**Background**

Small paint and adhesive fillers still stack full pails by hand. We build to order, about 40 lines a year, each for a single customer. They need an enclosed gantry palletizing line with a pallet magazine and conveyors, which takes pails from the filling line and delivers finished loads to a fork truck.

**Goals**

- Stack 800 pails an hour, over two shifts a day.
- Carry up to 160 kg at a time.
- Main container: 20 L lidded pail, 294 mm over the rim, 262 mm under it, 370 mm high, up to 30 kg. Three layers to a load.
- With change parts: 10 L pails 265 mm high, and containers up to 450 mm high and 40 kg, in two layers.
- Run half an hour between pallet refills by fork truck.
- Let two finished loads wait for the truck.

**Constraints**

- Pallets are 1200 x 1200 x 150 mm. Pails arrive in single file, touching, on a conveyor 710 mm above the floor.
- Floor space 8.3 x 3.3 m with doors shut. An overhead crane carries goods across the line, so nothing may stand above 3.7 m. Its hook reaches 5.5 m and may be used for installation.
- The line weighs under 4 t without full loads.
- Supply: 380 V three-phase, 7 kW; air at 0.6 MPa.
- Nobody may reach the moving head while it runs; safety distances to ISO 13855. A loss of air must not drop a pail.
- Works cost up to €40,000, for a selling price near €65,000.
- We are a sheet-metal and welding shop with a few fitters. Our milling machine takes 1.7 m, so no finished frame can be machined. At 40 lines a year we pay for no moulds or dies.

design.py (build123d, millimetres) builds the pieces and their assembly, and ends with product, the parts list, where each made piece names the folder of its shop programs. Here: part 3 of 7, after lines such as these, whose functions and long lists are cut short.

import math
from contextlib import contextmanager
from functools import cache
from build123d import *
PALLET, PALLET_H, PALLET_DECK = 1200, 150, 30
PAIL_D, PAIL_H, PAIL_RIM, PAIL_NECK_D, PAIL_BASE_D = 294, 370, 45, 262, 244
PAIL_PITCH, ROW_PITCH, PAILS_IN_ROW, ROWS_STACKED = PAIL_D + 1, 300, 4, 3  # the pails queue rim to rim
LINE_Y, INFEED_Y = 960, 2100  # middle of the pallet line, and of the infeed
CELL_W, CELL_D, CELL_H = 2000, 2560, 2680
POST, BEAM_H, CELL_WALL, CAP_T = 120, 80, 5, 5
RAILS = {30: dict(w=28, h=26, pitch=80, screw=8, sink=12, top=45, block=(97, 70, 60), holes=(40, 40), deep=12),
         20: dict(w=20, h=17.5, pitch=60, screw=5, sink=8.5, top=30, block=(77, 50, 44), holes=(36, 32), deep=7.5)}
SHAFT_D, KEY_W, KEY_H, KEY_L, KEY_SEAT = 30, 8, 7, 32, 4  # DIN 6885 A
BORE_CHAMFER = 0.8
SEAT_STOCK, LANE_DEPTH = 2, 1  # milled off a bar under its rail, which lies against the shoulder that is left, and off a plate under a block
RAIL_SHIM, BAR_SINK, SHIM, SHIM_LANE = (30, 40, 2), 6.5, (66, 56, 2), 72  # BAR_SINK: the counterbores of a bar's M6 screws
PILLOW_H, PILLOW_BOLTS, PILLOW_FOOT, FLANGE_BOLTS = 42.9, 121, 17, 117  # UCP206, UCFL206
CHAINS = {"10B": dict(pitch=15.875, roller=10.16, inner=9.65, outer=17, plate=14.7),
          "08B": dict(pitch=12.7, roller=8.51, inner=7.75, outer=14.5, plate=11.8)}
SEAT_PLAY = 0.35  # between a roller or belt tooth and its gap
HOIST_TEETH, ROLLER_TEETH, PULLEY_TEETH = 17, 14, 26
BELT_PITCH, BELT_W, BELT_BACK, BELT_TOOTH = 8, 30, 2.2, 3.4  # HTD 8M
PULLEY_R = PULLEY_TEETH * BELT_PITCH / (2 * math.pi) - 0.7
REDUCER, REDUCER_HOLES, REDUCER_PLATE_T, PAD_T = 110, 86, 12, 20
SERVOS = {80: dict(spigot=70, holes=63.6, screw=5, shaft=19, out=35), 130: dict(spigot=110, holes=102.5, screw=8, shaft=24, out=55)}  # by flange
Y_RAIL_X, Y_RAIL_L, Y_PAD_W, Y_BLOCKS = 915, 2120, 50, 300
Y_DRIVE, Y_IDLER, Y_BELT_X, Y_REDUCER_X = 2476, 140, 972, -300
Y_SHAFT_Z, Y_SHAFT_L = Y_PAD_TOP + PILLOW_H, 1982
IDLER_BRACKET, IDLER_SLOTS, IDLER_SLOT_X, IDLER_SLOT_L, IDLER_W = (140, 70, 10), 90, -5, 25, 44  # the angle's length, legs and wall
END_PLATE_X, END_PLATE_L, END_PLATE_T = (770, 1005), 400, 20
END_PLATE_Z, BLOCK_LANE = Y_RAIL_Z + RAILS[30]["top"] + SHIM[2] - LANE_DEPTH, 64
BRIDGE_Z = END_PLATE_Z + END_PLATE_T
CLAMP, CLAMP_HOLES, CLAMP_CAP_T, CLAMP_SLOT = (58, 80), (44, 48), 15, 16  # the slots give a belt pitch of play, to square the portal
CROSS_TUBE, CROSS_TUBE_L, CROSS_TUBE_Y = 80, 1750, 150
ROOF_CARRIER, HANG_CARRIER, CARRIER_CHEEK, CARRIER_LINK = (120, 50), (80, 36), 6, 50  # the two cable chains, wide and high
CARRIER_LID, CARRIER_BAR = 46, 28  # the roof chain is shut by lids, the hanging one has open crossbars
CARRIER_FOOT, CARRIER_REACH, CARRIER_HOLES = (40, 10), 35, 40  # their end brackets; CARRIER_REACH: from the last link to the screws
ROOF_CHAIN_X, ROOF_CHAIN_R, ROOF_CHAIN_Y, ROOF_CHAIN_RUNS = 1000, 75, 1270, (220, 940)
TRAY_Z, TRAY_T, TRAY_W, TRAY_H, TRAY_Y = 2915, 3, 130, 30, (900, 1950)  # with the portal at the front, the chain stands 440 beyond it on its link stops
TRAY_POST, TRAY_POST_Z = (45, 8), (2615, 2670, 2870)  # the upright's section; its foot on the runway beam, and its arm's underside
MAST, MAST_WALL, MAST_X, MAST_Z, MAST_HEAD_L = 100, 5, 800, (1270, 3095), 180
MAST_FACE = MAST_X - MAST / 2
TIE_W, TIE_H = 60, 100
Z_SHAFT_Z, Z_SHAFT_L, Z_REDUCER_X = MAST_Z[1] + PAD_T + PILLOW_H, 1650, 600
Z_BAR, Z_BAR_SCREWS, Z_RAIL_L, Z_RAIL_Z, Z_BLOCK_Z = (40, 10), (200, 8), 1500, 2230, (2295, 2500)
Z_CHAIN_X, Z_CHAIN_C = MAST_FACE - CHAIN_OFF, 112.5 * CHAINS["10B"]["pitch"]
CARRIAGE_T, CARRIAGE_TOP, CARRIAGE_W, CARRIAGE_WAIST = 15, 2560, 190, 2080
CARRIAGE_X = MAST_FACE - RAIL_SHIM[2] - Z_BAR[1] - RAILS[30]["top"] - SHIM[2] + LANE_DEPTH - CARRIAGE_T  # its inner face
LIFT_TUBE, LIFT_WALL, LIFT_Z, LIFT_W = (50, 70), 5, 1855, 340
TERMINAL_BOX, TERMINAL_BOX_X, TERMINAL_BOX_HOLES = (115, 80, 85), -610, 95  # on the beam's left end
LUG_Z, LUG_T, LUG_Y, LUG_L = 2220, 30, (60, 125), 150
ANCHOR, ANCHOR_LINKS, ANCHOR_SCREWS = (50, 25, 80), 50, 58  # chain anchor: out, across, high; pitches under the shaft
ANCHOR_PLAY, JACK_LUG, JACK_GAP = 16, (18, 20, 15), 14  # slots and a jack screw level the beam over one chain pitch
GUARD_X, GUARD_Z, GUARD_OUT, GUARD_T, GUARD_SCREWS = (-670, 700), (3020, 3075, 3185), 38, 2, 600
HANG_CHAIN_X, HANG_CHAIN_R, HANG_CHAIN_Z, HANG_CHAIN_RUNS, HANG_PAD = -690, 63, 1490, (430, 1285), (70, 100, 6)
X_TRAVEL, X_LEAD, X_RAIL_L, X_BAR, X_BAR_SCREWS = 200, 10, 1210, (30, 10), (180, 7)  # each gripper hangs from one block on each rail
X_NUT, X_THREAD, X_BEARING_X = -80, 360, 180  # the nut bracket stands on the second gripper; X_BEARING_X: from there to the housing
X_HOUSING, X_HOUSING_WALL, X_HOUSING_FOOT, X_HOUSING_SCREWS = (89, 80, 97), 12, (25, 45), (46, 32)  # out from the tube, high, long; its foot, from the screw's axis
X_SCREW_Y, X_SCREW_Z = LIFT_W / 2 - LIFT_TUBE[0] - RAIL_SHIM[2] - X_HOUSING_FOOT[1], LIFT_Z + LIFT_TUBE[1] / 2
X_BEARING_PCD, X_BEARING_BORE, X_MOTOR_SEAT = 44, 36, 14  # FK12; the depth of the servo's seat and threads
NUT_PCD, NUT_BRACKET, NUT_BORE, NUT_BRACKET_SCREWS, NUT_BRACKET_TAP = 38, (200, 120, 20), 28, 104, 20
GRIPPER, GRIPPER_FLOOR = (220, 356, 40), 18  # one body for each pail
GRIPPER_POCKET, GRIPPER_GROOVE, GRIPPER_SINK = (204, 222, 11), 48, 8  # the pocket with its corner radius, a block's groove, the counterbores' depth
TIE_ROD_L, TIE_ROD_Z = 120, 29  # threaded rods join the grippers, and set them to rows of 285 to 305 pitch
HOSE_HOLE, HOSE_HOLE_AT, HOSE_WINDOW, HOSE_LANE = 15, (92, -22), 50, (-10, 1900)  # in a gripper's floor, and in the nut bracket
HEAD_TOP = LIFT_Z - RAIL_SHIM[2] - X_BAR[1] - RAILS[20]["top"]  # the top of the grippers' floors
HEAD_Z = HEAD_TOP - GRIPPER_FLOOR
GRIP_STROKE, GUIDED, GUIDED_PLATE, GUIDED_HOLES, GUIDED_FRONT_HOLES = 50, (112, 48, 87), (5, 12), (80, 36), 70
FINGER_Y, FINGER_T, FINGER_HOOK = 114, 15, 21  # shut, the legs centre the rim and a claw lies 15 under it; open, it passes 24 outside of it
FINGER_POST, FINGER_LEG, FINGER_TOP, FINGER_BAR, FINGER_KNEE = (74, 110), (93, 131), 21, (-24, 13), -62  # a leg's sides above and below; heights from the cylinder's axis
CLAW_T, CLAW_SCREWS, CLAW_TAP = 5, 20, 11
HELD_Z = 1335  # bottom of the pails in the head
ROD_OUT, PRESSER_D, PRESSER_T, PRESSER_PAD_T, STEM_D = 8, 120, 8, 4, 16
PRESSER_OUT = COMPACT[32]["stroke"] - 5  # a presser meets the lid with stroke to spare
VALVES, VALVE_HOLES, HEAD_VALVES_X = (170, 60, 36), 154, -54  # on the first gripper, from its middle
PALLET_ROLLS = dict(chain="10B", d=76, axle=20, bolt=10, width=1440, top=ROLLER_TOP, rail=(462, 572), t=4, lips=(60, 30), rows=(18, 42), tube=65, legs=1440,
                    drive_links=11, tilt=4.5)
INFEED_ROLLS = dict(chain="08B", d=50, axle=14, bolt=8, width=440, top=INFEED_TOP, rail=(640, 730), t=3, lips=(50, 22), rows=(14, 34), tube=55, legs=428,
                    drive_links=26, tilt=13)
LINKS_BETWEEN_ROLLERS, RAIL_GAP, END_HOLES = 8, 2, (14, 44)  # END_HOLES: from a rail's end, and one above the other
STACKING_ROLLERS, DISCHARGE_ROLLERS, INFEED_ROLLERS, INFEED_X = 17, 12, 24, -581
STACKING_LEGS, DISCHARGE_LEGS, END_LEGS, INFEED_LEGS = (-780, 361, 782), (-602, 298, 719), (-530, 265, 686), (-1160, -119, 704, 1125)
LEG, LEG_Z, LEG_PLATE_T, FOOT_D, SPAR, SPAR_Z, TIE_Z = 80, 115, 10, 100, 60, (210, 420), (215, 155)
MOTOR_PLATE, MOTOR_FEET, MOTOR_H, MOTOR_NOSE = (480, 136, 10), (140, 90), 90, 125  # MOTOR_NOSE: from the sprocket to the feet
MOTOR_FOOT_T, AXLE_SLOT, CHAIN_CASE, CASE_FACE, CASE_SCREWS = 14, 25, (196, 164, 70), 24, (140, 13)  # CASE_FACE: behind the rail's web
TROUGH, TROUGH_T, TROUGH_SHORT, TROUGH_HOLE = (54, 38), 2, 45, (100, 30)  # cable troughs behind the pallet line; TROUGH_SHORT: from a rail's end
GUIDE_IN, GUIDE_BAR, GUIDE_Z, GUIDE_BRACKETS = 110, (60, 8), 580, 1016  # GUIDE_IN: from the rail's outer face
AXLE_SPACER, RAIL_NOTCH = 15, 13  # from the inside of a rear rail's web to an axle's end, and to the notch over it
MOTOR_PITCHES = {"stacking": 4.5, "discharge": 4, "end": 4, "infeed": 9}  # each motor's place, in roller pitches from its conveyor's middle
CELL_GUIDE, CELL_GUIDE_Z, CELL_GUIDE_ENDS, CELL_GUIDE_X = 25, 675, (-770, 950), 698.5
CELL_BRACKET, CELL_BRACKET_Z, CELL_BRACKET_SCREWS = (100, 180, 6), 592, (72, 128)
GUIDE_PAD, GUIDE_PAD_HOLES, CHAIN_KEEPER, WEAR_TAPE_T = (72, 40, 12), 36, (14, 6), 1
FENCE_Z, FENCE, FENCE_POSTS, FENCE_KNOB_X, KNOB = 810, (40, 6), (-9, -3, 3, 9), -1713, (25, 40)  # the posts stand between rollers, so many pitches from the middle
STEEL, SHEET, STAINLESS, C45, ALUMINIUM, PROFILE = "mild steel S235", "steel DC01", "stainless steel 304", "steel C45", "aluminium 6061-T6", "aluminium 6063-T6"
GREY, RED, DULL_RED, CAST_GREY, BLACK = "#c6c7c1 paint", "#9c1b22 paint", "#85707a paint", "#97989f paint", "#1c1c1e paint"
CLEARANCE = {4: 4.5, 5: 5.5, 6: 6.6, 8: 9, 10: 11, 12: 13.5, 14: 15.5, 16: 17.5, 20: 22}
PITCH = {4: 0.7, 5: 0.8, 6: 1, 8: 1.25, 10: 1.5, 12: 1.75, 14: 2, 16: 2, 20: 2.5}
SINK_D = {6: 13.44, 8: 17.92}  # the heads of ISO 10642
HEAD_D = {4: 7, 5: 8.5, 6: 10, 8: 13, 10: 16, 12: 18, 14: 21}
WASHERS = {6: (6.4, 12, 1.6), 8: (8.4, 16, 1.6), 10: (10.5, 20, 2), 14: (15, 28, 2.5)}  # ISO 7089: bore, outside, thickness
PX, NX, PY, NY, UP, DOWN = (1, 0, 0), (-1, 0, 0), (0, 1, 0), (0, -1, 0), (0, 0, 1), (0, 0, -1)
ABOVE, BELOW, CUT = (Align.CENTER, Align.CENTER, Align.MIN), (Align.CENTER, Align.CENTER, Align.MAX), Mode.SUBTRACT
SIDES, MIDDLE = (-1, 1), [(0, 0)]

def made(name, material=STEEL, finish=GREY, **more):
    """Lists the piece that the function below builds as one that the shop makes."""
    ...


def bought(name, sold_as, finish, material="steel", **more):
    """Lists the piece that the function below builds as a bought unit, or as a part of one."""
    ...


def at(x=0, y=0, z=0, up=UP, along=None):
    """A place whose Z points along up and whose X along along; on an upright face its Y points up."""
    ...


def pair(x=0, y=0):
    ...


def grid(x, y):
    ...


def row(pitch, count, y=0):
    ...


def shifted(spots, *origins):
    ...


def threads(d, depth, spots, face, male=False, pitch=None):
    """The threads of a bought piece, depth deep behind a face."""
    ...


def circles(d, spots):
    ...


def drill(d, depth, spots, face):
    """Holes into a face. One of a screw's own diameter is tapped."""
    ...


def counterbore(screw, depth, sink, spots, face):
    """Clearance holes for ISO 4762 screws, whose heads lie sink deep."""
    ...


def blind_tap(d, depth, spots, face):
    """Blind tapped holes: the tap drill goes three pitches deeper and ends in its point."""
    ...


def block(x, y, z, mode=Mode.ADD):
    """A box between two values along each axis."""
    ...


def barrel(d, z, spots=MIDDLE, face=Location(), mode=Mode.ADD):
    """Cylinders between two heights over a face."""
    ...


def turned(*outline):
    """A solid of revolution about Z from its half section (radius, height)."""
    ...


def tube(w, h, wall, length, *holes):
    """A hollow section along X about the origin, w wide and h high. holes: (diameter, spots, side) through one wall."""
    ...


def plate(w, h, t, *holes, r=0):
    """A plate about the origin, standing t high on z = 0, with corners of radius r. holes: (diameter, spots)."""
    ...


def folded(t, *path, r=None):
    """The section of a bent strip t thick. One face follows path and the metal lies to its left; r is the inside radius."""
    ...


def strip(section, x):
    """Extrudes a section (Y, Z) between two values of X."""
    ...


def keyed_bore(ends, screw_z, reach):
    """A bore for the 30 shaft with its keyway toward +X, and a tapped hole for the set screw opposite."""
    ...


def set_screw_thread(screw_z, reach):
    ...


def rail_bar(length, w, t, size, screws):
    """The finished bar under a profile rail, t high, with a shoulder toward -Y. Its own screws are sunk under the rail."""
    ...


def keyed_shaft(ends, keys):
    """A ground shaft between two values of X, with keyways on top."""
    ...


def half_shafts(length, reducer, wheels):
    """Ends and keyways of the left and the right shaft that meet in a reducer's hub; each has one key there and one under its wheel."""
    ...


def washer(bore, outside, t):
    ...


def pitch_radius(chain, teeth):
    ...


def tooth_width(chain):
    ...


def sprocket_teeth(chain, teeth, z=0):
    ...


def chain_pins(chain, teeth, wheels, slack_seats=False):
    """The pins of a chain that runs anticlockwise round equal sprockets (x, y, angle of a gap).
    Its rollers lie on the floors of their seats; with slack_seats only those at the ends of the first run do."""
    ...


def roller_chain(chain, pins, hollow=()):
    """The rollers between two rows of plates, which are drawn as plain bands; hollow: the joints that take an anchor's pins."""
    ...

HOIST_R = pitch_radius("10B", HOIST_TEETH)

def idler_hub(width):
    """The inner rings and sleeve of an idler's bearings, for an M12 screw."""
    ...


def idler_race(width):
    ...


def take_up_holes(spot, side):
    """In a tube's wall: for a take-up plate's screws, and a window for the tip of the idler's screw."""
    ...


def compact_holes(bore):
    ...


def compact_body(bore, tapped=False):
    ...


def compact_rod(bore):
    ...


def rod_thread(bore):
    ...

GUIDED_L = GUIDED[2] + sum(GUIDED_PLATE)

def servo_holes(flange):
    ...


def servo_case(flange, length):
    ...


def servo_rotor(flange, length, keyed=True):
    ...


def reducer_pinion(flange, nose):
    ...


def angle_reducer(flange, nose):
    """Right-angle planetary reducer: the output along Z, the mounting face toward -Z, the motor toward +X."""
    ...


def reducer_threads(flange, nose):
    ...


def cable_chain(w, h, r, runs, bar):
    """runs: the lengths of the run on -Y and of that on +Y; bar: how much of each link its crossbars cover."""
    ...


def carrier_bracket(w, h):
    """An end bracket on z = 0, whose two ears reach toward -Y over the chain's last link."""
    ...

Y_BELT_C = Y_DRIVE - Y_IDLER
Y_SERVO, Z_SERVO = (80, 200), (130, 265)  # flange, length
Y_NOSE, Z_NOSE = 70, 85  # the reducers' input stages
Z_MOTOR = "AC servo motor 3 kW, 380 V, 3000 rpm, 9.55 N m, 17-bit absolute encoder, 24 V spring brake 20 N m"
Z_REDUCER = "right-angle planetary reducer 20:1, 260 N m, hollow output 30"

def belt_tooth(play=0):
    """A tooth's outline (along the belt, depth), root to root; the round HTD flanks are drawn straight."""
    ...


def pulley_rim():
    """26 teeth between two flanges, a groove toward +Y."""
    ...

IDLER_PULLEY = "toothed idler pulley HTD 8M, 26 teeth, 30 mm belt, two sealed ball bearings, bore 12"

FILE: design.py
@bought("Idler pulley", IDLER_PULLEY, "anodised aluminium", "aluminium", grams=380)
def make_idler_pulley():
    with BuildPart() as pulley:
        pulley_rim()
        idler_race(IDLER_W / 2)
    return pulley.part


@bought("Idler pulley hub", IDLER_PULLEY, "bright steel", "bearing steel", grams=110)
def make_idler_pulley_hub():
    return idler_hub(IDLER_W)


@bought("Travel belt", "timing belt HTD 8M, 30 wide, polyurethane with steel cords, 4880 long", "black rubber", "rubber", grams=950, flexible=True)
def make_travel_belt():
    r, count, wrap = PULLEY_R + SEAT_PLAY, Y_BELT_C // BELT_PITCH, PULLEY_TEETH // 2  # the pulleys stand on x = 0 and x = Y_BELT_C; the tight run is the upper one
    run = [Vector(k * BELT_PITCH + u, -depth) for k in range(count + 1) for u, depth in belt_tooth()]
    bend = [Vector(u, r - depth).rotate(Axis.Z, -180 * k / wrap) for k in range(1, wrap) for u, depth in belt_tooth()]
    far = Vector(Y_BELT_C, 0)
    teeth = [p + Vector(0, PULLEY_R) for p in run] + [far + p for p in bend] + [far - p - Vector(0, r) for p in run] + [-p for p in bend]
    back = Pos(Y_BELT_C / 2, -SEAT_PLAY / 2) * SlotCenterToCenter(Y_BELT_C, 2 * (PULLEY_R + BELT_BACK) + SEAT_PLAY).wire()
    with BuildPart() as belt:
        extrude(Pos(0, 0, -BELT_W / 2) * Face(back, [Wire.make_polygon(teeth)]), BELT_W, dir=UP, clean=False)
    return belt.part


IDLER_FACE = Y_BELT_X - IDLER_W / 2  # the outside of the bracket's upright
IDLER_SLOT_SPOTS = row(IDLER_SLOTS, 2, IDLER_FACE - Y_RAIL_X - IDLER_SLOT_X)


@made("Idler bracket")
def make_idler_bracket():
    length, leg, t = IDLER_BRACKET  # a jack screw pushes it along its slots, until each run of the belt carries 2000 N
    with BuildPart() as bracket:
        with BuildSketch(Plane.YZ):
            Polygon((0, 0), (leg, 0), (leg, t), (t, t), (t, leg), (0, leg), align=None)
        extrude(amount=length / 2, both=True)
        with BuildSketch():
            with Locations(*IDLER_SLOT_SPOTS):
                SlotOverall(IDLER_SLOT_L, CLEARANCE[10])
        extrude(amount=t, mode=CUT)
        drill(CLEARANCE[12], t, MIDDLE, at(0, 0, PILLOW_H, NY))
    return bracket.part


CLAMP_BASE = Y_SHAFT_Z + PULLEY_R - BELT_TOOTH - 0.1 - BRIDGE_Z


@bought("Belt clamp", "toothed clamping plate HTD 8M, 30 mm belt", "anodised aluminium", "aluminium", grams=110)
def make_belt_clamp():
    with BuildPart() as clamp:
        add(plate(*CLAMP, CLAMP_BASE, (CLEARANCE[6], grid(*CLAMP_HOLES))))
        with BuildSketch(Plane.YZ):
            with Locations(*row(BELT_PITCH, 10, CLAMP_BASE)):
                Polygon((-2.6, 0), (2.6, 0), (1.4, BELT_TOOTH - 0.1), (-1.4, BELT_TOOTH - 0.1), align=None)
        extrude(amount=BELT_W / 2, both=True)
    return clamp.part


CLAMP_GROOVE = (BELT_W + 2, BELT_TOOTH + BELT_BACK + 0.1)


@made("Belt cap", ALUMINIUM, "anodised aluminium")
def make_belt_cap():
    with BuildPart() as cap:  # presses the belt into the clamp's teeth
        add(plate(*CLAMP, CLAMP_CAP_T, (CLEARANCE[6], grid(*CLAMP_HOLES))))
        Box(CLAMP_GROOVE[0], CLAMP[1], CLAMP_GROOVE[1], align=ABOVE, mode=CUT)
    return cap.part


ROOF_CHAIN_AT = at(ROOF_CHAIN_X, ROOF_CHAIN_Y, TRAY_Z + ROOF_CARRIER[1] / 2 + ROOF_CHAIN_R, PX)
ROOF_SHELF_Z = TRAY_Z + 2 * ROOF_CHAIN_R - CARRIER_FOOT[1]
ROOF_SHELF_Y = ROOF_CHAIN_Y + ROOF_CHAIN_RUNS[1] + CARRIER_REACH - INFEED_Y


@made("Chain tray")
def make_chain_tray():
    half = (TRAY_Y[1] - TRAY_Y[0]) / 2
    with BuildPart() as piece:
        strip(folded(TRAY_T, (TRAY_W / 2, -TRAY_H), (TRAY_W / 2, 0), (-TRAY_W / 2, 0), (-TRAY_W / 2, -TRAY_H)), (-half, half))
        drill(CLEARANCE[5], TRAY_T, shifted(pair(0, CARRIER_HOLES), (ROOF_CHAIN_Y + ROOF_CHAIN_RUNS[0] + CARRIER_REACH - sum(TRAY_Y) / 2, 0)), at())
    return piece.part


@made("Tray post")
def make_tray_post():
    (w, t), (foot, toe, arm) = TRAY_POST, (z - TRAY_Z for z in TRAY_POST_Z)  # closes an end of the tray, and reaches round the portal's end plate and the belt
    out, beam = TRAY_W / 2, CELL_W / 2 - ROOF_CHAIN_X
    with BuildPart() as post:
        with BuildSketch():
            Polygon((beam, foot), (out, foot), (out, 0), (-out, 0), (-out, arm), (out - w, arm), (out - w, toe + out - w - beam), (beam, toe), align=None)
        extrude(amount=t / 2, both=True)
    return post.part


ROOF_CHAIN = "enclosed cable chain 42 x 108, R75, 28 links with end brackets"


@bought("Roof cable chain", ROOF_CHAIN, "black plastic", "PA6", grams=2280)
def make_roof_cable_chain():
    return cable_chain(*ROOF_CARRIER, ROOF_CHAIN_R, ROOF_CHAIN_RUNS, CARRIER_LID)


@bought("Roof cable chain end", ROOF_CHAIN, "black plastic", "PA6", grams=85)
def make_roof_cable_chain_end():
    return carrier_bracket(*ROOF_CARRIER)


# ======== The portal, and the lift (Z) ========

MAST_L, MAST_MID = MAST_Z[1] - MAST_Z[0], sum(MAST_Z) / 2
Z_IDLER_Z = Z_SHAFT_Z - Z_CHAIN_C
Z_SHAFTS = half_shafts(Z_SHAFT_L, Z_REDUCER_X, Z_CHAIN_X - 10)
END_PLATE_BLOCKS = shifted(grid(*RAILS[30]["holes"]), *shifted(pair(0, Y_BLOCKS), (Y_RAIL_X - MAST_X, 0)))
GUARD_HOLES = shifted(row(GUARD_SCREWS, 3), (sum(GUARD_X) / 2, 0))
GUARD_HOLE_Z = GUARD_Z[0] + 18


@made("Mast")
def make_mast():
    return tube(MAST, MAST, MAST_WALL, MAST_L, *take_up_holes((Z_IDLER_Z - MAST_MID, 0), UP), (6, shifted(row(*Z_BAR_SCREWS), (Z_RAIL_Z - MAST_MID, 0)), UP))


@made("Mast head")
def make_mast_head():
    return plate(MAST_HEAD_L, MAST, PAD_T, (14, pair(PILLOW_BOLTS)), r=8)


@made("Mast cap")
@made("Magazine cap")
def make_cap_100():
    return plate(MAST, MAST, CAP_T, (7, MIDDLE), r=9)


@made("Mast bar", finish="zinc steel")
def make_mast_bar():
    return rail_bar(Z_RAIL_L, *Z_BAR, 30, row(*Z_BAR_SCREWS))


@made("Tie beam")
def make_tie_beam():
    return tube(TIE_W, TIE_H, 5, 2 * MAST_FACE, (5, shifted(GUARD_HOLES, (0, GUARD_HOLE_Z - MAST_Z[1] + TIE_H / 2)), NY))


CLAMP_SLOTS = shifted(grid(*CLAMP_HOLES), (Y_BELT_X - MAST_X, 0))
END_PLATE_LANE = [Y_RAIL_X - MAST_X + u for u, _ in pair(BLOCK_LANE)]


def end_plate_blank():
    with BuildPart(mode=Mode.PRIVATE) as blank:  # the origin lies on the mast's middle
        with BuildSketch():
            with Locations((sum(END_PLATE_X) / 2 - MAST_X, 0)):
                RectangleRounded(END_PLATE_X[1] - END_PLATE_X[0], END_PLATE_L, 6)
            Rectangle(MAST, MAST, mode=CUT)
            circles(CLEARANCE[8], END_PLATE_BLOCKS)
        extrude(amount=END_PLATE_T)
    return blank.part


@made("End plate")
def make_end_plate():
    with BuildPart() as piece:
        add(end_plate_blank())
        block(END_PLATE_LANE, (-END_PLATE_L, END_PLATE_L), (0, LANE_DEPTH), CUT)  # the blocks' seat
        with BuildSketch():
            with Locations(*CLAMP_SLOTS):
                SlotOverall(CLAMP_SLOT, CLEARANCE[6], rotation=90)
        extrude(amount=END_PLATE_T, mode=CUT)
    return piece.part


@made("Cross tube")
def make_cross_tube():
    return tube(CROSS_TUBE, CROSS_TUBE, 4, CROSS_TUBE_L)


def gusset(w, h, t):
    with BuildPart() as piece:
        with BuildSketch():
            Polygon((0, 0), (w, 0), (w, t), (t, h), (0, h), align=None)
        extrude(amount=t / 2, both=True)
    return piece.part


@made("Mast gusset")
def make_mast_gusset():
    return gusset(85, 220, 10)


SHELF_T, SHELF_W = 5, 70


@made("Roof chain arm")
def make_roof_chain_arm():
    out, high = ROOF_CHAIN_X - CROSS_TUBE_L / 2, ROOF_SHELF_Z - BRIDGE_Z  # closes the rear cross tube's end
    with BuildPart() as arm:
        strip(folded(SHELF_T, (out + ROOF_CARRIER[0] / 2 + 5, high), (0, high), (0, 0)), (-CROSS_TUBE / 2, CROSS_TUBE / 2))
        drill(5, SHELF_T, shifted(pair(0, CARRIER_HOLES), (CROSS_TUBE_Y - ROOF_SHELF_Y, out)), at(z=high))
    return arm.part


HANG_CHAIN_Y = -LIFT_W / 2 - HANG_PAD[2] - CARRIER_FOOT[1] - HANG_CARRIER[1] / 2 - HANG_CHAIN_R
HANG_CHAIN_AT = at(HANG_CHAIN_X, HANG_CHAIN_Y, HANG_CHAIN_Z, PX, UP)
HANG_ARM_Y = HANG_CHAIN_Y - HANG_CHAIN_R + HANG_CARRIER[1] / 2 + CARRIER_FOOT[1]


@made("Hanging chain arm")
def make_hanging_chain_arm():
    out, foot = HANG_ARM_Y + CROSS_TUBE_Y, HANG_CHAIN_Z + HANG_CHAIN_RUNS[1] + CARRIER_REACH - BRIDGE_Z - CROSS_TUBE  # lies on the front cross tube
    with BuildPart() as arm:
        strip(folded(SHELF_T, (25, SHELF_T), (out, SHELF_T), (out, foot - 25)), (-SHELF_W / 2, SHELF_W / 2))
        drill(5, SHELF_T, pair(CARRIER_HOLES), at(0, out, foot, NY))
    return arm.part


HANG_CHAIN = "cable chain 28 x 68, R63, 38 links with end brackets"


@bought("Hanging cable chain", HANG_CHAIN, "black plastic", "PA6", grams=2180)
def make_hanging_cable_chain():
    return cable_chain(*HANG_CARRIER, HANG_CHAIN_R, HANG_CHAIN_RUNS, CARRIER_BAR)


@bought("Hanging cable chain end", HANG_CHAIN, "black plastic", "PA6", grams=60)
def make_hanging_cable_chain_end():
    return carrier_bracket(*HANG_CARRIER)


@made("Left lift shaft", C45, "ground steel")
def make_left_lift_shaft():
    return keyed_shaft(*Z_SHAFTS[0])


@made("Right lift shaft", C45, "ground steel")
def make_right_lift_shaft():
    return keyed_shaft(*Z_SHAFTS[1])


@bought("Lift servo", Z_MOTOR, BLACK, grams=10500)
def make_lift_servo():
    return servo_case(*Z_SERVO)


@bought("Lift rotor", Z_MOTOR, "bright steel", grams=4200)
def make_lift_rotor():
    return servo_rotor(*Z_SERVO)  # with the brake disc


@bought("Lift reducer", Z_REDUCER, BLACK, "aluminium", grams=7000, threads=reducer_threads(Z_SERVO[0], Z_NOSE))
def make_lift_reducer():
    return angle_reducer(Z_SERVO[0], Z_NOSE)


@bought("Lift pinion", Z_REDUCER, "bright steel", grams=450)
def make_lift_pinion():
    return reducer_pinion(Z_SERVO[0], Z_NOSE)


# X points to the back and Y up from the top sprocket; the anchored run is the rear one
Z_CHAIN_PINS = chain_pins("10B", HOIST_TEETH, [(0, -Z_CHAIN_C, 0), (0, 0, 0)], slack_seats=True)
ANCHOR_PINS = sorted(Z_CHAIN_PINS, key=lambda p: (p - Vector(HOIST_R, -ANCHOR_LINKS * CHAINS["10B"]["pitch"])).length)[:2]
ANCHOR_Y, ANCHOR_Z = ANCHOR_PINS[0].X, Z_SHAFT_Z + (ANCHOR_PINS[0].Y + ANCHOR_PINS[1].Y) / 2
ANCHOR_PIN_PITCH = (ANCHOR_PINS[0] - ANCHOR_PINS[1]).length
ANCHOR_SLOT, ANCHOR_SLOT_DEPTH, ANCHOR_SLOT_X = 21, 20.5, Z_CHAIN_X - CARRIAGE_X - CARRIAGE_T  # ISO 606 10B-1 is 19.6 over its rivets
ANCHOR_TAP, ANCHOR_PIN_HOLE, LINK_POCKET = 16, 5.2, (32, 16, 2)


@bought("Lift chain", "roller chain 10B-1, simplex, 242 pitches, 22 kN", "blackened steel", grams=3650)
def make_lift_chain():
    return roller_chain("10B", Z_CHAIN_PINS, ANCHOR_PINS)


@made("Chain anchor", C45, "blackened steel")
def make_chain_anchor():
    out, across, high = ANCHOR  # a fork on z = 0 that takes the chain along X; the carriage plate shuts the link into its pocket
    with BuildPart() as fork:
        Box(high, across, out, align=ABOVE)
        block((-high, high), (-across / 2, ANCHOR_SLOT_DEPTH - across / 2), (ANCHOR_SLOT_X - ANCHOR_SLOT / 2, ANCHOR_SLOT_X + ANCHOR_SLOT / 2), CUT)
        with BuildSketch():
            SlotOverall(*LINK_POCKET[:2])
        extrude(amount=LINK_POCKET[2], mode=CUT)
        drill(ANCHOR_PIN_HOLE, out, pair(ANCHOR_PIN_PITCH), at(z=out))
        blind_tap(8, ANCHOR_TAP, pair(ANCHOR_SCREWS), at(up=DOWN))
    return fork.part


@bought("Anchor link", "connecting link 10B-1 with extended pins 5.08 x 48", "bright steel", grams=22)
def make_anchor_link():
    with BuildPart() as link:
        with BuildSketch():
            SlotCenterToCenter(ANCHOR_PIN_PITCH, CHAINS["10B"]["plate"])
        extrude(amount=-LINK_POCKET[2])
        barrel(5.08, (0, 48), pair(ANCHOR_PIN_PITCH))
    return link.part


@made("Shaft guard", SHEET)
def make_shaft_guard():
    low, step, top = (z - GUARD_HOLE_Z for z in GUARD_Z)
    with BuildPart() as guard:
        strip(folded(GUARD_T, (0, low), (0, step), (-GUARD_OUT, step), (-GUARD_OUT, top)), GUARD_X)
        drill(CLEARANCE[5], GUARD_T, GUARD_HOLES, at(up=PY, along=PX))
    return guard.part


CARRIAGE_BLOCKS = shifted(grid(*RAILS[30]["holes"]), *[(0, z - LIFT_Z) for z in Z_BLOCK_Z])
ANCHOR_HOLES = [(side * ANCHOR_Y, ANCHOR_Z - LIFT_Z + v) for side in SIDES for _, v in pair(0, ANCHOR_SCREWS)]


SHIM_LANES = [[z - LIFT_Z + u for u, _ in pair(SHIM_LANE)] for z in Z_BLOCK_Z]


def carriage_plate_blank():
    half = [(LIFT_W / 2, 0), (LIFT_W / 2, LIFT_TUBE[1] + 10), (CARRIAGE_W / 2, CARRIAGE_WAIST - LIFT_Z), (CARRIAGE_W / 2, CARRIAGE_TOP - LIFT_Z)]
    with BuildPart(mode=Mode.PRIVATE) as blank:
        with BuildSketch():
            Polygon(*half, *[(-u, v) for u, v in half[::-1]], align=None)
            circles(CLEARANCE[8], CARRIAGE_BLOCKS)
            circles(80, [(0, 130)])
        extrude(amount=CARRIAGE_T)
    return blank.part


@made("Carriage plate")
def make_carriage_plate():
    with BuildPart() as piece:
        add(carriage_plate_blank())
        for lane in SHIM_LANES:
            block((-CARRIAGE_W, CARRIAGE_W), lane, (CARRIAGE_T - LANE_DEPTH, CARRIAGE_T), CUT)  # a block's seat
        with BuildSketch():
            with Locations(*ANCHOR_HOLES):
                SlotCenterToCenter(ANCHOR_PLAY, CLEARANCE[8], rotation=90)
        extrude(amount=CARRIAGE_T, mode=CUT)
    return piece.part


@made("Jack lug")
def make_jack_lug():
    return plate(*JACK_LUG, (8, MIDDLE))  # its screw bears on a chain anchor and carries the beam, or on a stop plate and tightens a belt

@made("Block shim", STAINLESS, "stainless steel")
def make_block_shim():
    return plate(*SHIM, (CLEARANCE[8], grid(*RAILS[30]["holes"])), r=3)  # its thickness is chosen at assembly, to take up what welding has drawn the plate


def lift_tube(*holes):
    return tube(*LIFT_TUBE, LIFT_WALL, 2 * CARRIAGE_X, (6, row(*X_BAR_SCREWS), DOWN), *holes)


@made("Lift tube")
def make_lift_tube():
    return lift_tube((7, MIDDLE, PY))


X_HOUSING_MID = X_NUT + X_BEARING_X + X_HOUSING[2] / 2


@made("Rear lift tube")
def make_rear_lift_tube():
    spots = shifted(grid(*X_HOUSING_SCREWS), (X_HOUSING_MID, 0))  # the shift housing's screws go in through the outer wall, and bear on the inner one
    return lift_tube((CLEARANCE[6], spots, NY), (HEAD_D[6] + 3, spots, PY), (5, shifted(pair(TERMINAL_BOX_HOLES), (TERMINAL_BOX_X, 0)), UP))


@bought("Terminal box", "die-cast terminal box 115 x 80 x 85 with six terminals and four cable glands", "#8f9496 paint", "aluminium", grams=560)
def make_terminal_box():
    w, d, h = TERMINAL_BOX
    with BuildPart() as box:
        add(plate(w, d, h, r=6))
        with BuildSketch(Plane.XY.offset(h - 20)):
            Rectangle(w, d)
            RectangleRounded(w - 2, d - 2, 5, mode=CUT)
        extrude(amount=1, mode=CUT)  # the lid's seam
        counterbore(5, h, h - 6, pair(TERMINAL_BOX_HOLES), at(z=h))
    return box.part


@made("Stop lug")
def make_stop_lug():
    return plate(LUG_L, LUG_Y[1] - LUG_Y[0], LUG_T)  # meets the lift's buffers and sensors


HANG_PAD_HOLES = row(CARRIER_HOLES, 2, HANG_PAD[1] / 2 - 25)


@made("Hanging chain pad")
def make_hanging_chain_pad():
    return plate(*HANG_PAD, (5, HANG_PAD_HOLES))


# ======== Shift (X) and head ========

X_RAIL_Y = (LIFT_W - LIFT_TUBE[0]) / 2
X_SERVO = (80, 135)
PAIL_X = [x for x, _ in row(PAIL_PITCH, PAILS_IN_ROW)]
GUIDED_Y = FINGER_Y - GUIDED_L + GUIDED[2] / 2  # the middle of a finger cylinder's body
HEAD_BLOCKS = shifted(grid(*RAILS[20]["holes"]), *pair(0, 2 * X_RAIL_Y))
NUT_SCREWS = grid(NUT_PCD / math.sqrt(2), NUT_PCD / math.sqrt(2))
X_BEARING_SCREWS = grid(X_BEARING_PCD / math.sqrt(2), X_BEARING_PCD / math.sqrt(2))
GUIDED_SCREWS = shifted(grid(*GUIDED_HOLES), *pair(0, 2 * GUIDED_Y))
NUT_AT, HOSE_WINDOW_AT = ((y, z - HEAD_TOP - NUT_BRACKET[1] / 2) for y, z in ((X_SCREW_Y, X_SCREW_Z), HOSE_LANE))


@made("Shift bar", finish="zinc steel")
def make_shift_bar():
    return rail_bar(X_RAIL_L, *X_BAR, 20, row(*X_BAR_SCREWS))


@made("Shift housing", ALUMINIUM, "anodised aluminium")
def make_shift_housing():
    (out, high, long), (inside, foot), wall = X_HOUSING, X_HOUSING_FOOT, X_HOUSING_WALL  # the screw along Z, the foot toward +X; both seats are bored H7 in line
    with BuildPart() as housing:
        block((foot - out, foot), (-high / 2, high / 2), (0, long))
        block((-out, inside), (-high, high), (wall, long - wall), CUT)  # room for the coupling
        for bore, top, depth in ((X_BEARING_BORE, wall, wall), (SERVOS[X_SERVO[0]]["spigot"], long, X_MOTOR_SEAT)):
            drill(bore, depth, MIDDLE, at(z=top))
            with Locations((0, 0, top)):
                Cone(bore / 2, bore / 2 + BORE_CHAMFER, BORE_CHAMFER, align=BELOW, mode=CUT)
        drill(4, wall, X_BEARING_SCREWS, at(z=wall))  # FK12: spigot 36, bolt circle 44
        blind_tap(5, X_MOTOR_SEAT, servo_holes(X_SERVO[0]), at(z=long))  # 80 servo flange: spigot 70, bolt circle 90
        drill(6, foot - inside, grid(*X_HOUSING_SCREWS), at(foot, 0, long / 2, PX, UP))
    return housing.part


X_MOTOR, BALL_SCREW, FIXED_BEARING = "AC servo motor 0.75 kW, 380 V, 3000 rpm, 2.4 N m, 17-bit absolute encoder", "ball screw and nut 16 x 10, thread 360 long, 10.8 kN", "flanged fixed bearing unit FK12 for a ball screw"


@bought("Shift servo", X_MOTOR, BLACK, grams=2200)
def make_shift_servo():
    return servo_case(*X_SERVO)


@bought("Shift rotor", X_MOTOR, "bright steel", grams=800)
def make_shift_rotor():
    return servo_rotor(*X_SERVO, keyed=False)


JOURNAL, DRIVE_END = 46, 18  # the screw's ends: 12 for the fixed bearing, 10 for the coupling
COUPLING_L, COUPLING_SCREWS = 42, ((8, 5), (34, 9.5))  # set screws: along it, and the radius that they bear on


@bought("Ball screw", BALL_SCREW, "bright steel", "bearing steel", grams=580, threads=threads(12, 12, MIDDLE, at(z=JOURNAL), male=True, pitch=1))
def make_ball_screw():
    return turned((0, -X_THREAD), (8, -X_THREAD), (8, 0), (6, 0), (6, JOURNAL), (5, JOURNAL), (5, JOURNAL + DRIVE_END), (0, JOURNAL + DRIVE_END))


@bought("Ball nut", BALL_SCREW, "grey steel", "bearing steel", grams=220)
def make_ball_nut():
    with BuildPart() as nut:
        add(turned((8.05, -47), (13.99, -47), (13.99, 0), (24, 0), (24, 10), (8.05, 10)))
        drill(CLEARANCE[5], 10, NUT_SCREWS, at(z=10))
    return nut.part


@bought("Fixed bearing", FIXED_BEARING, "blackened steel", grams=260)
def make_fixed_bearing():
    with BuildPart() as housing:  # the flange stands on z = 0, the spigot below it
        add(plate(44, 44, 10, (CLEARANCE[4], X_BEARING_SCREWS), r=4))
        barrel(X_BEARING_BORE - 0.02, (-17, 0))
        add(turned((0, -17), (9.05, -17), (9.05, -12.05), (12.05, -12.05), (12.05, 5.05), (9.05, 5.05), (9.05, 10), (0, 10)), mode=CUT)
    return housing.part


BEARING_SHOULDER = -22  # where the screw's shoulder seats, from the bearing's flange


@bought("Fixed bearing ring", FIXED_BEARING, "bright steel", "bearing steel", grams=70, threads=threads(12, 10, MIDDLE, at(z=22), pitch=1))
def make_fixed_bearing_ring():
    return turned((6, BEARING_SHOULDER), (9, BEARING_SHOULDER), (9, -12), (12, -12), (12, 5), (9, 5), (9, 12), (11, 12), (11, 22), (6, 22))  # with spacers and lock nut


@bought("Shaft coupling", "jaw coupling 34 x 42, bores 10 and 19, 12 N m", "anodised aluminium", "aluminium", grams=90,
        threads=[t for z, r in COUPLING_SCREWS for t in threads(6, 17 - r, MIDDLE, at(-17, 0, z, NX))])
def make_shaft_coupling():
    with BuildPart() as coupling:
        add(turned((5, 0), (17, 0), (17, 17), (15, 17), (15, 25), (17, 25), (17, COUPLING_L), (9.5, COUPLING_L), (9.5, 22), (5, 22)))
        for z, _ in COUPLING_SCREWS:
            drill(6, 17, MIDDLE, at(-17, 0, z, NX))
    return coupling.part


@made("Nut bracket", ALUMINIUM, "anodised aluminium")
def make_nut_bracket():
    w, h, t = NUT_BRACKET  # carries the ball nut (bore 28 H7) and meets the buffers
    with BuildPart() as bracket:
        add(plate(w, h, t, (NUT_BORE, [NUT_AT]), (5, shifted(NUT_SCREWS, NUT_AT)), (HOSE_WINDOW, [HOSE_WINDOW_AT])))
        with Locations((*NUT_AT, t)):
            Cone(NUT_BORE / 2, NUT_BORE / 2 + BORE_CHAMFER, BORE_CHAMFER, align=BELOW, mode=CUT)
        blind_tap(8, NUT_BRACKET_TAP, pair(NUT_BRACKET_SCREWS), at(0, -h / 2, t / 2, NY))
    return bracket.part


# Through a gripper's floor: the presser's rod and screws, the hoses, the valve island's screws and the nut bracket's
GRIPPER_HOLES = ((STEM_D + 6, MIDDLE), (5, compact_holes(32)), (HOSE_HOLE, pair(*(2 * c for c in HOSE_HOLE_AT))), (6, shifted(pair(0, VALVE_HOLES), (HEAD_VALVES_X, 0))),
                 (CLEARANCE[8], shifted(pair(0, NUT_BRACKET_SCREWS), (X_NUT - PAIL_X[1], 0))))


@made("Gripper body", ALUMINIUM, "#3f4448 anodised aluminium")
def make_gripper_body():
    w, d, h = GRIPPER  # all four are alike, and each can take the valve island or the nut bracket
    floor = at(z=GRIPPER_FLOOR)
    with BuildPart() as body:
        Box(w, d, h, align=ABOVE)
        with BuildSketch(Plane(floor)):
            RectangleRounded(*GRIPPER_POCKET)
            with Locations(*pair(0, 2 * X_RAIL_Y)):
                Rectangle(w, GRIPPER_GROOVE)
        extrude(amount=h, mode=CUT)
        counterbore(5, GRIPPER_FLOOR, GRIPPER_SINK, HEAD_BLOCKS, at(up=DOWN))
        counterbore(6, GRIPPER_FLOOR, GRIPPER_SINK, GUIDED_SCREWS, floor)
        for hole, spots in GRIPPER_HOLES:
            drill(hole, GRIPPER_FLOOR, spots, floor)
        drill(CLEARANCE[8], w, MIDDLE, at(w / 2, 0, TIE_ROD_Z, PX))
    return body.part


@bought("Tie rod", "threaded rod DIN976 M8 x 120", "zinc steel", grams=38, threads=threads(8, TIE_ROD_L, MIDDLE, at(z=TIE_ROD_L / 2), male=True))
def make_tie_rod():
    with BuildPart() as rod:
        Cylinder(4, TIE_ROD_L)
    return rod.part


HOOK_Z = HELD_Z + PAIL_H - PAIL_RIM - (HEAD_Z - GUIDED[1] / 2)  # the claws' top, from the cylinder's axis
CLAW_SEATS = [at(side * sum(FINGER_LEG) / 2, HOOK_Z, FINGER_T / 2, NY, PX) for side in SIDES]


def finger_blank():
    (post_in, post_out), (leg_in, leg_out), (low, high) = FINGER_POST, FINGER_LEG, FINGER_BAR  # the plate stands on z = 0, Y is up: a bar between two legs that flare out to the rim
    half = [(post_in, low), (leg_in, FINGER_KNEE), (leg_in, HOOK_Z), (leg_out, HOOK_Z), (leg_out, FINGER_KNEE - 20), (post_out, low), (post_out, FINGER_TOP), (post_in, FINGER_TOP), (post_in, high)]
    with BuildPart(mode=Mode.PRIVATE) as blank:
        with BuildSketch() as outline:
            Polygon(*half, *[(-u, v) for u, v in half[::-1]], align=None)
            fillet(outline.vertices().filter_by_position(Axis.Y, HOOK_Z + 1, FINGER_TOP + 1), 3)
            circles(CLEARANCE[8], pair(GUIDED_FRONT_HOLES))
        extrude(amount=FINGER_T)
    return blank.part


@made("Finger", ALUMINIUM, "#5b5e63 anodised aluminium")
def make_finger():
    with BuildPart() as finger:  # fingers and presser stems are change parts, one set for each container
        add(finger_blank())
        for seat in CLAW_SEATS:
            blind_tap(5, CLAW_TAP, pair(CLAW_SCREWS), seat)
    return finger.part


@made("Claw", STAINLESS, "stainless steel")
def make_claw():
    with BuildPart() as claw:  # under a finger's leg; it reaches toward -Y, under the pail's rim
        with BuildSketch():
            with Locations((0, -FINGER_HOOK / 2)):
                RectangleRounded(FINGER_LEG[1] - FINGER_LEG[0], FINGER_T + FINGER_HOOK + 1, 2)
            circles(CLEARANCE[5], pair(CLAW_SCREWS))
        extrude(amount=CLAW_T)
    return claw.part


PRESSER_CYLINDER = "compact air cylinder 32 x 30, inside thread M8, with reed switches, 400 N at 5 bar"
LID_Z = HELD_Z + PAIL_H
STEM_L = HEAD_TOP - ROD_OUT - PRESSER_OUT - (LID_Z + PRESSER_PAD_T + PRESSER_T)
STEM = (STEM_D, STEM_L, 8, 12, 8, 15)  # diameter, length, stud and its length, tapped hole and its depth


@bought("Presser cylinder", PRESSER_CYLINDER, "anodised aluminium", "aluminium", grams=220)
def make_presser_cylinder():
    return compact_body(32)  # regulated to 2 bar, 160 N; the fingers bear it and the pail only drawn in and at rest


@bought("Presser rod", PRESSER_CYLINDER, "chrome", grams=120, threads=rod_thread(32))
def make_presser_rod():
    return compact_rod(32)


def stud_post(d, length, stud, stud_l, tap, tap_l):
    """A round post on z = 0 with a threaded stud on top and a tapped hole below."""
    r, s, root, relief = d / 2, stud / 2, stud / 2 - 0.8 * PITCH[stud], 2 * PITCH[stud]
    top = length + stud_l
    with BuildPart() as post:
        add(turned((0, 0), (r - 0.5, 0), (r, 0.5), (r, length - 0.5), (r - 0.5, length), (root, length), (root, length + relief), (s, length + relief), (s, top - 1), (s - 1, top), (0, top)))
        blind_tap(tap, tap_l, MIDDLE, at(up=DOWN))
    return post.part


@made("Presser stem", "stainless steel 303", "stainless steel", threads=threads(8, 9.5, MIDDLE, at(z=STEM_L + 12), male=True))
def make_presser_stem():
    return stud_post(*STEM)


@made("Presser disc", ALUMINIUM, "anodised aluminium")
def make_presser_disc():
    with BuildPart() as disc:
        barrel(PRESSER_D, (0, PRESSER_T))
        with Locations(at(up=DOWN)):
            CounterSinkHole(CLEARANCE[8] / 2, SINK_D[8] / 2, counter_sink_angle=90)
    return disc.part


@made("Presser pad", "rubber", "black rubber")
def make_presser_pad():
    return turned((15, 0), (PRESSER_D / 2, 0), (PRESSER_D / 2, PRESSER_PAD_T), (15, PRESSER_PAD_T))


# ======== What the line handles ========

PAIL = "20 L plastic pail with lid, empty"


@bought("Pail", PAIL, "#8b8f92 plastic", "PP", grams=850, prop=True)
def make_pail():
    neck, rim, base = PAIL_NECK_D / 2, PAIL_H - PAIL_RIM, PAIL_BASE_D / 2
    return turned((0, 0), (base, 0), (neck, rim), (PAIL_D / 2, rim), (PAIL_D / 2, rim + 18), (neck - 2, rim + 18), (base - 2, 3), (0, 3))


@bought("Pail lid", PAIL, "#d6c43a plastic", "PP", grams=220, prop=True)
def make_pail_lid():
    return turned((0, PAIL_RIM - 21), (PAIL_D / 2 - 8, PAIL_RIM - 21), (PAIL_D / 2 - 8, 0), (PAIL_D / 2, 0), (PAIL_D / 2, PAIL_RIM - 22), (PAIL_D / 2 - 4, PAIL_RIM - 18), (0, PAIL_RIM - 18))


@bought("Pallet", "plastic pallet 1200 x 1200 x 150, four-way", "#1f66a8 plastic", "HDPE", grams=19000, prop=True)
def make_pallet():
    with BuildPart() as pallet:
        add(plate(PALLET, PALLET, PALLET_H, r=25))
        for plane in (Plane.XZ, Plane.YZ):
            with BuildSketch(plane):
                with Locations(*row(530, 2, (PALLET_H - PALLET_DECK + 25) / 2)):
                    Rectangle(390, PALLET_H - PALLET_DECK - 25)
            extrude(amount=PALLET / 2, both=True, mode=CUT)
    return pallet.part


# ======== Roller conveyors: each section about its own middle, the chains at the front ========

def roller_pitch(kind):
    return LINKS_BETWEEN_ROLLERS * CHAINS[kind["chain"]]["pitch"]


def roller_z(kind):
    return kind["top"] - kind["d"] / 2


def rail_length(kind, rollers):
    return rollers * roller_pitch(kind) - RAIL_GAP


def end_holes(length):
    """On a rail's web, from its middle."""
    return shifted(pair(0, END_HOLES[1]), *pair(length - 2 * END_HOLES[0]))


def side_rail(kind, rollers, rear=False, web_holes=(), lip_taps=()):
    """A folded channel along X: the web's outer face on y = 0, its middle on z = 0, the flanges toward +Y. web_holes: (diameter, spots).
    A rear rail's top flange is notched over each axle, clear of the bend, so that any one roller tilts and lifts out."""
    (low, high), (top, bottom), t = kind["rail"], kind["lips"], kind["t"]
    half, length, bolt = (high - low) / 2, rail_length(kind, rollers), CLEARANCE[kind["bolt"]]
    axles = row(roller_pitch(kind), rollers, roller_z(kind) - low - half)[::-1 if rear else 1]
    play = [AXLE_SLOT - bolt if kind is INFEED_ROLLS and k == 0 else 0 for k in range(rollers)]  # the infeed's first roller takes up its long chain
    with BuildPart() as rail:
        strip(folded(t, (top, half), (0, half), (0, -half), (bottom, -half)), (-length / 2, length / 2))
        with BuildSketch(Plane.XZ):
            for spot, slack in zip(axles, play):
                with Locations(spot):
                    SlotCenterToCenter(slack, bolt) if slack else Circle(bolt / 2)
        extrude(amount=-t, mode=CUT)
        for d, spots in ((CLEARANCE[kind["bolt"] - 2], end_holes(length)), *web_holes):
            drill(d, t, spots, at(up=NY))
        if lip_taps:
            drill(5, t, lip_taps, at(z=t - half))
        if rear:
            with BuildSketch(Plane.XY.offset(half)):
                for (x, _), slack in zip(axles, play):
                    with Locations((x, t + RAIL_NOTCH + top / 2)):
                        RectangleRounded(kind["axle"] + 8 + slack, top, 3)
            extrude(amount=-t, mode=CUT)
    return rail.part


PALLET_PITCH, INFEED_PITCH = roller_pitch(PALLET_ROLLS), roller_pitch(INFEED_ROLLS)
GUIDE_PADS, FENCE_PADS = row(GUIDE_BRACKETS, 2, 32), [(k * INFEED_PITCH, 28) for k in FENCE_POSTS]
GUIDE_TAPS, FENCE_TAPS = shifted(pair(GUIDE_PAD_HOLES), *GUIDE_PADS), shifted(pair(GUIDE_PAD_HOLES), *FENCE_PADS)
CELL_BRACKET_TAPS = shifted(pair(CELL_BRACKET_SCREWS[0]), *row(2 * CELL_GUIDE_X, 2, CELL_BRACKET_Z - CELL_BRACKET_SCREWS[1] / 2 - sum(PALLET_ROLLS["rail"]) / 2))
CASE_TAPS = row(CASE_SCREWS[0], 2, CASE_SCREWS[1])
ROW_STOP_X = PAIL_X[-1] + PAIL_D / 2 + 0.5  # the row stands within 4 of the head's pitch
ROW_STOP_BOLTS = [k * INFEED_PITCH for k in (10, 11)]  # between the rollers, from the infeed's middle


@made("Stacking rail", finish=RED)
def make_stacking_rail():
    return side_rail(PALLET_ROLLS, STACKING_ROLLERS, web_holes=[(6, CELL_BRACKET_TAPS)])


@made("Rear stacking rail", finish=RED)
def make_rear_stacking_rail():
    return side_rail(PALLET_ROLLS, STACKING_ROLLERS, True, [(6, CELL_BRACKET_TAPS)])


@made("Discharge rail")
def make_discharge_rail():
    return side_rail(PALLET_ROLLS, DISCHARGE_ROLLERS, lip_taps=shifted(CASE_TAPS, (MOTOR_PITCHES["discharge"] * PALLET_PITCH, 0)))


@made("Rear discharge rail")
def make_rear_discharge_rail():
    return side_rail(PALLET_ROLLS, DISCHARGE_ROLLERS, True)


@made("Infeed rail")
def make_infeed_rail():
    return side_rail(INFEED_ROLLS, INFEED_ROLLERS, web_holes=[(CLEARANCE[8], [(x, 0) for x in ROW_STOP_BOLTS])])


@made("Rear infeed rail")
def make_rear_infeed_rail():
    return side_rail(INFEED_ROLLS, INFEED_ROLLERS, True, [(CLEARANCE[8], [(-x, 0) for x in ROW_STOP_BOLTS])])


def trough(length, *openings):
    """An open cable trough along X about the origin, standing on z = 0 behind y = 0. Cables leave over its rim, or through an opening in its floor."""
    w, h = TROUGH
    with BuildPart() as piece:
        strip(folded(TROUGH_T, (0, h), (0, 0), (w, 0), (w, h)), (-length / 2, length / 2))
        for x in openings:
            with BuildSketch():
                with Locations((x, w / 2)):
                    RectangleRounded(*TROUGH_HOLE, 10)
            extrude(amount=TROUGH_T, mode=CUT)
    return piece.part


def conveyor_trough(rollers, legs):
    return trough(rail_length(PALLET_ROLLS, rollers) - 2 * TROUGH_SHORT, legs[1] + LEG / 2)


@made("Stacking trough", SHEET)
def make_stacking_trough():
    return conveyor_trough(STACKING_ROLLERS, STACKING_LEGS)


@made("Discharge trough", SHEET)
def make_discharge_trough():
    return conveyor_trough(DISCHARGE_ROLLERS, DISCHARGE_LEGS)


@made("Guide pad")
def make_guide_pad():
    return plate(*GUIDE_PAD, (8, pair(GUIDE_PAD_HOLES)), r=3)  # on a rail's top, under a guide's foot


INFEED_DRIVEN = int(MOTOR_PITCHES["infeed"] + (INFEED_ROLLERS - 1) / 2)  # the long chain wraps the first roller and this one, counted from 0
KEEPER_L = INFEED_DRIVEN * INFEED_PITCH


@made("Chain keeper")
def make_chain_keeper():
    return plate(KEEPER_L, *CHAIN_KEEPER)  # one over and one under the infeed's long chain keep both its runs in the sprockets


@bought("Wear tape", "self-adhesive nylon wear strip 14 x 1, cut to length", "white plastic", "PA6", grams=33)
def make_wear_tape():
    return plate(KEEPER_L, CHAIN_KEEPER[0], WEAR_TAPE_T)


def axle_ends(kind):
    """The plain end stops a spacer short of its rail; washers are added to suit the welded bed."""
    half = kind["width"] / 2 - kind["t"]
    return AXLE_SPACER - half, half


@bought("Pallet axle spacer", "spacer sleeve 10.5 x 20 x 15", "zinc steel", grams=27)
def make_pallet_axle_spacer():
    return washer(*WASHERS[PALLET_ROLLS["bolt"]][:2], AXLE_SPACER)


@bought("Infeed axle spacer", "spacer sleeve 8.4 x 16 x 15", "zinc steel", grams=17)
def make_infeed_axle_spacer():
    return washer(*WASHERS[INFEED_ROLLS["bolt"]][:2], AXLE_SPACER)


def roller_axle(kind):
    """Along Z about the origin, with the inner rings of its two ball bearings."""
    r, seat, bolt = kind["axle"] / 2, kind["width"] / 2 - kind["tube"] - 14, kind["bolt"]
    half = lambda end: [(0, end - 2.5 * bolt), (bolt / 2, end - 2.5 * bolt), (bolt / 2, end), (r, end), (r, seat + 6), (r + 5, seat + 6), (r + 5, seat - 6), (r, seat - 6)]
    plain, driven = axle_ends(kind)
    return turned(*[(u, -v) for u, v in half(-plain)], *half(driven)[::-1])


def axle_threads(kind):
    return [t for z, side in zip(axle_ends(kind), (DOWN, UP)) for t in threads(kind["bolt"], 2.5 * kind["bolt"], MIDDLE, at(z=z, up=side))]


def roller_shell(kind):
    """The tube with its bearing housings, and the double sprocket at +Z."""
    end, r, bore = kind["width"] / 2 - kind["tube"], kind["d"] / 2, kind["axle"] / 2 + 0.05
    nose, hub = kind["width"] / 2 - kind["rows"][0] + 4, pitch_radius(kind["chain"], ROLLER_TEETH) - 11
    housing = [(bore, end - 7.95), (bore + 5, end - 7.95), (bore + 5, end - 20.05), (bore, end - 20.05), (bore, end - 28), (r - 3, end - 28)]
    with BuildPart() as roller:
        add(turned((bore, -end), (r, -end), (r, end), (hub, end), (hub, nose), (bore, nose), *housing, *[(u, -v) for u, v in housing[::-1]]))
        for depth in kind["rows"]:
            sprocket_teeth(kind["chain"], ROLLER_TEETH, kind["width"] / 2 - depth)
        barrel(2 * bore, (end, nose + 1), mode=CUT)
    return roller.part


PALLET_ROLLER = "driven conveyor roller 76 x 3, 1430 over its axle, sealed ball bearings, double sprocket 10B 14 teeth, axle 20 tapped M10"
INFEED_ROLLER = "driven conveyor roller 50, 432 over its axle, sealed ball bearings, double sprocket 08B 14 teeth, axle 14 tapped M8"


@bought("Pallet roller", PALLET_ROLLER, "zinc steel", grams=8300)
def make_pallet_roller():
    return roller_shell(PALLET_ROLLS)


@bought("Pallet roller axle", PALLET_ROLLER, "bright steel", grams=3550, threads=axle_threads(PALLET_ROLLS))
def make_pallet_roller_axle():
    return roller_axle(PALLET_ROLLS)


@bought("Infeed roller", INFEED_ROLLER, "zinc steel", grams=1150)
def make_infeed_roller():
    return roller_shell(INFEED_ROLLS)


@bought("Infeed roller axle", INFEED_ROLLER, "bright steel", grams=520, threads=axle_threads(INFEED_ROLLS))
def make_infeed_roller_axle():
    return roller_axle(INFEED_ROLLS)


MOTOR_PLATE_Z = SPAR_Z[0] + SPAR / 2
GAP_UP = 90  # every conveyor sprocket stands with a gap on top


def motor_drop(kind):
    """From the rollers' axles down to the motor's shaft, with a new chain just taut. The motor stands on four jack bolts, and goes 10 lower as the chain wears."""
    return math.sqrt((kind["drive_links"] * CHAINS[kind["chain"]]["pitch"]) ** 2 - (roller_pitch(kind) / 2) ** 2)


def roller_loop(kind, pitches=1):
    """Round two rollers; it runs over and under the sprockets of those between them."""
    return roller_chain(kind["chain"], chain_pins(kind["chain"], ROLLER_TEETH, [(0, 0, GAP_UP), (pitches * roller_pitch(kind), 0, GAP_UP)]))


def drive_loop(kind):
    """From the motor round two rollers."""
    x, y = roller_pitch(kind) / 2, motor_drop(kind)
    return roller_chain(kind["chain"], chain_pins(kind["chain"], ROLLER_TEETH, [(0, 0, GAP_UP), (x, y, GAP_UP), (-x, y, GAP_UP)]))


@bought("Roller chain", "roller chain 10B-1, simplex, 30 pitches", "blackened steel", grams=450)
def make_roller_chain():
    return roller_loop(PALLET_ROLLS)


@bought("Drive chain", "roller chain 10B-1, simplex, 44 pitches", "blackened steel", grams=670)
def make_drive_chain():
    return drive_loop(PALLET_ROLLS)


@bought("Infeed chain", "roller chain 08B-1, simplex, 334 pitches", "blackened steel", grams=2970)
def make_infeed_chain():
    return roller_loop(INFEED_ROLLS, INFEED_DRIVEN)


@bought("Infeed roller chain", "roller chain 08B-1, simplex, 30 pitches", "blackened steel", grams=270)
def make_infeed_roller_chain():
    return roller_loop(INFEED_ROLLS)


@bought("Infeed drive chain", "roller chain 08B-1, simplex, 74 pitches", "blackened steel", grams=660)
def make_infeed_drive_chain():
    return drive_loop(INFEED_ROLLS)


MOTOR_FOOT = at(0, MOTOR_FOOT_T - MOTOR_H, -MOTOR_NOSE, PY)
GEARMOTOR = "helical gear motor 0.55 kW, 3 x 380 V, 35:1, 40 rpm, 118 N m, foot mounted, shaft 30 with key"


@bought("Gearmotor", GEARMOTOR, GREY, "cast iron", grams=15500)
@bought("End gearmotor", GEARMOTOR, BLACK, "cast iron", grams=15500)
def make_gearmotor():
    with BuildPart() as case:  # the shaft along +Z, the sprocket's place on z = 0, Y up
        add(turned((0, -400), (62, -400), (72, -388), (72, -330), (66, -330), (66, -200), (76, -200), (76, -188), (54, -180), (54, -70), (36, -52), (36, -40), (0, -40)))
        with PolarLocations(68, 12, 15):
            with Locations((0, 0, -265)):
                Box(10, 3, 126)  # cooling ribs
        block((-42, 42), (60, 104), (-310, -220))  # terminal box
        block((-86, 86), (-MOTOR_H, MOTOR_FOOT_T - MOTOR_H), (-MOTOR_NOSE - 60, -MOTOR_NOSE + 60))
        block((-40, 40), (-MOTOR_H, -30), (-MOTOR_NOSE - 50, -MOTOR_NOSE + 40))
        add(turned((0, -130), (15.05, -130), (15.05, -110.1), (44, -110.1), (44, -89.9), (15.05, -89.9), (15.05, 0), (0, 0)), mode=CUT)
        drill(CLEARANCE[10], MOTOR_FOOT_T, grid(*MOTOR_FEET), MOTOR_FOOT)
    return case.part


@bought("Gearmotor shaft", GEARMOTOR, "bright steel", grams=1600)
def make_gearmotor_shaft():
    with BuildPart() as shaft:
        add(turned((0, -129), (15, -129), (15, -110), (43, -110), (43, -90), (15, -90), (15, 5), (0, 5)))  # with the last gear
        block((0, SHAFT_D / 2 + 3), (-KEY_W / 2, KEY_W / 2), (-28, 2))
    return shaft.part


def motor_sprocket(chain):
    with BuildPart() as wheel:
        sprocket_teeth(chain, ROLLER_TEETH)
        barrel(44, (-28, 0))
        keyed_bore((-28, tooth_width(chain) / 2), -18, 22)
    return wheel.part


@bought("Motor sprocket", "sprocket 10B-1, 14 teeth, bore 30, keyway 8", "blackened steel", C45, grams=380, threads=set_screw_thread(-18, 22))
def make_motor_sprocket():
    return motor_sprocket("10B")


@bought("Infeed motor sprocket", "sprocket 08B-1, 14 teeth, bore 30, keyway 8", "blackened steel", C45, grams=260, threads=set_screw_thread(-18, 22))
def make_infeed_motor_sprocket():
    return motor_sprocket("08B")


@made("Motor plate")
def make_motor_plate():
    return plate(*MOTOR_PLATE, (10, grid(*MOTOR_FEET)), r=6)


@made("Conveyor leg")
def make_conveyor_leg():
    return tube(LEG, LEG, 3, PALLET_ROLLS["rail"][0] - LEG_Z)


GUARD_LEG_Z = (170, 410)


@made("Guard leg")
def make_guard_leg():
    middle = (PALLET_ROLLS["rail"][0] + LEG_Z) / 2  # a leg with the drive guard's tapped holes
    return tube(LEG, LEG, 5, PALLET_ROLLS["rail"][0] - LEG_Z, (5, [(z - middle, 0) for z in GUARD_LEG_Z], UP))


@made("Infeed leg")
def make_infeed_leg():
    return tube(LEG, LEG, 3, INFEED_ROLLS["rail"][0] - LEG_Z)


@made("Leg plate")
def make_leg_plate():
    return plate(LEG, LEG, LEG_PLATE_T, (16, MIDDLE), r=6)


@made("Conveyor spar")
def make_conveyor_spar():
    return tube(SPAR, SPAR, 3, PALLET_ROLLS["legs"] - 2 * LEG, (7, MIDDLE, DOWN))


@made("Infeed spar")
def make_infeed_spar():
    return tube(SPAR, SPAR, 3, INFEED_ROLLS["legs"] - 2 * LEG, (7, MIDDLE, DOWN))


def tie(legs):
    return tube(40, LEG, 3, legs[1] - legs[0] - LEG, (7, MIDDLE, DOWN))


@made("Stacking tie")
def make_stacking_tie():
    return tie(STACKING_LEGS)


@made("Discharge tie")
def make_discharge_tie():
    return tie(DISCHARGE_LEGS)


@made("End tie")
def make_end_tie():
    return tie(END_LEGS)


@made("Short tie")
def make_short_tie():
    return tie(DISCHARGE_LEGS[1:])


FISHPLATE_HOLES = grid(2 * END_HOLES[0] + RAIL_GAP, END_HOLES[1])


@made("Fishplate")
def make_fishplate():
    return plate(64, 76, 6, (CLEARANCE[8], FISHPLATE_HOLES), r=5)


GUIDE_FOOT_T = 6


@made("Guide bar", finish=RED)
def make_guide_bar():
    return plate(rail_length(PALLET_ROLLS, DISCHARGE_ROLLERS) - 20, *GUIDE_BAR)
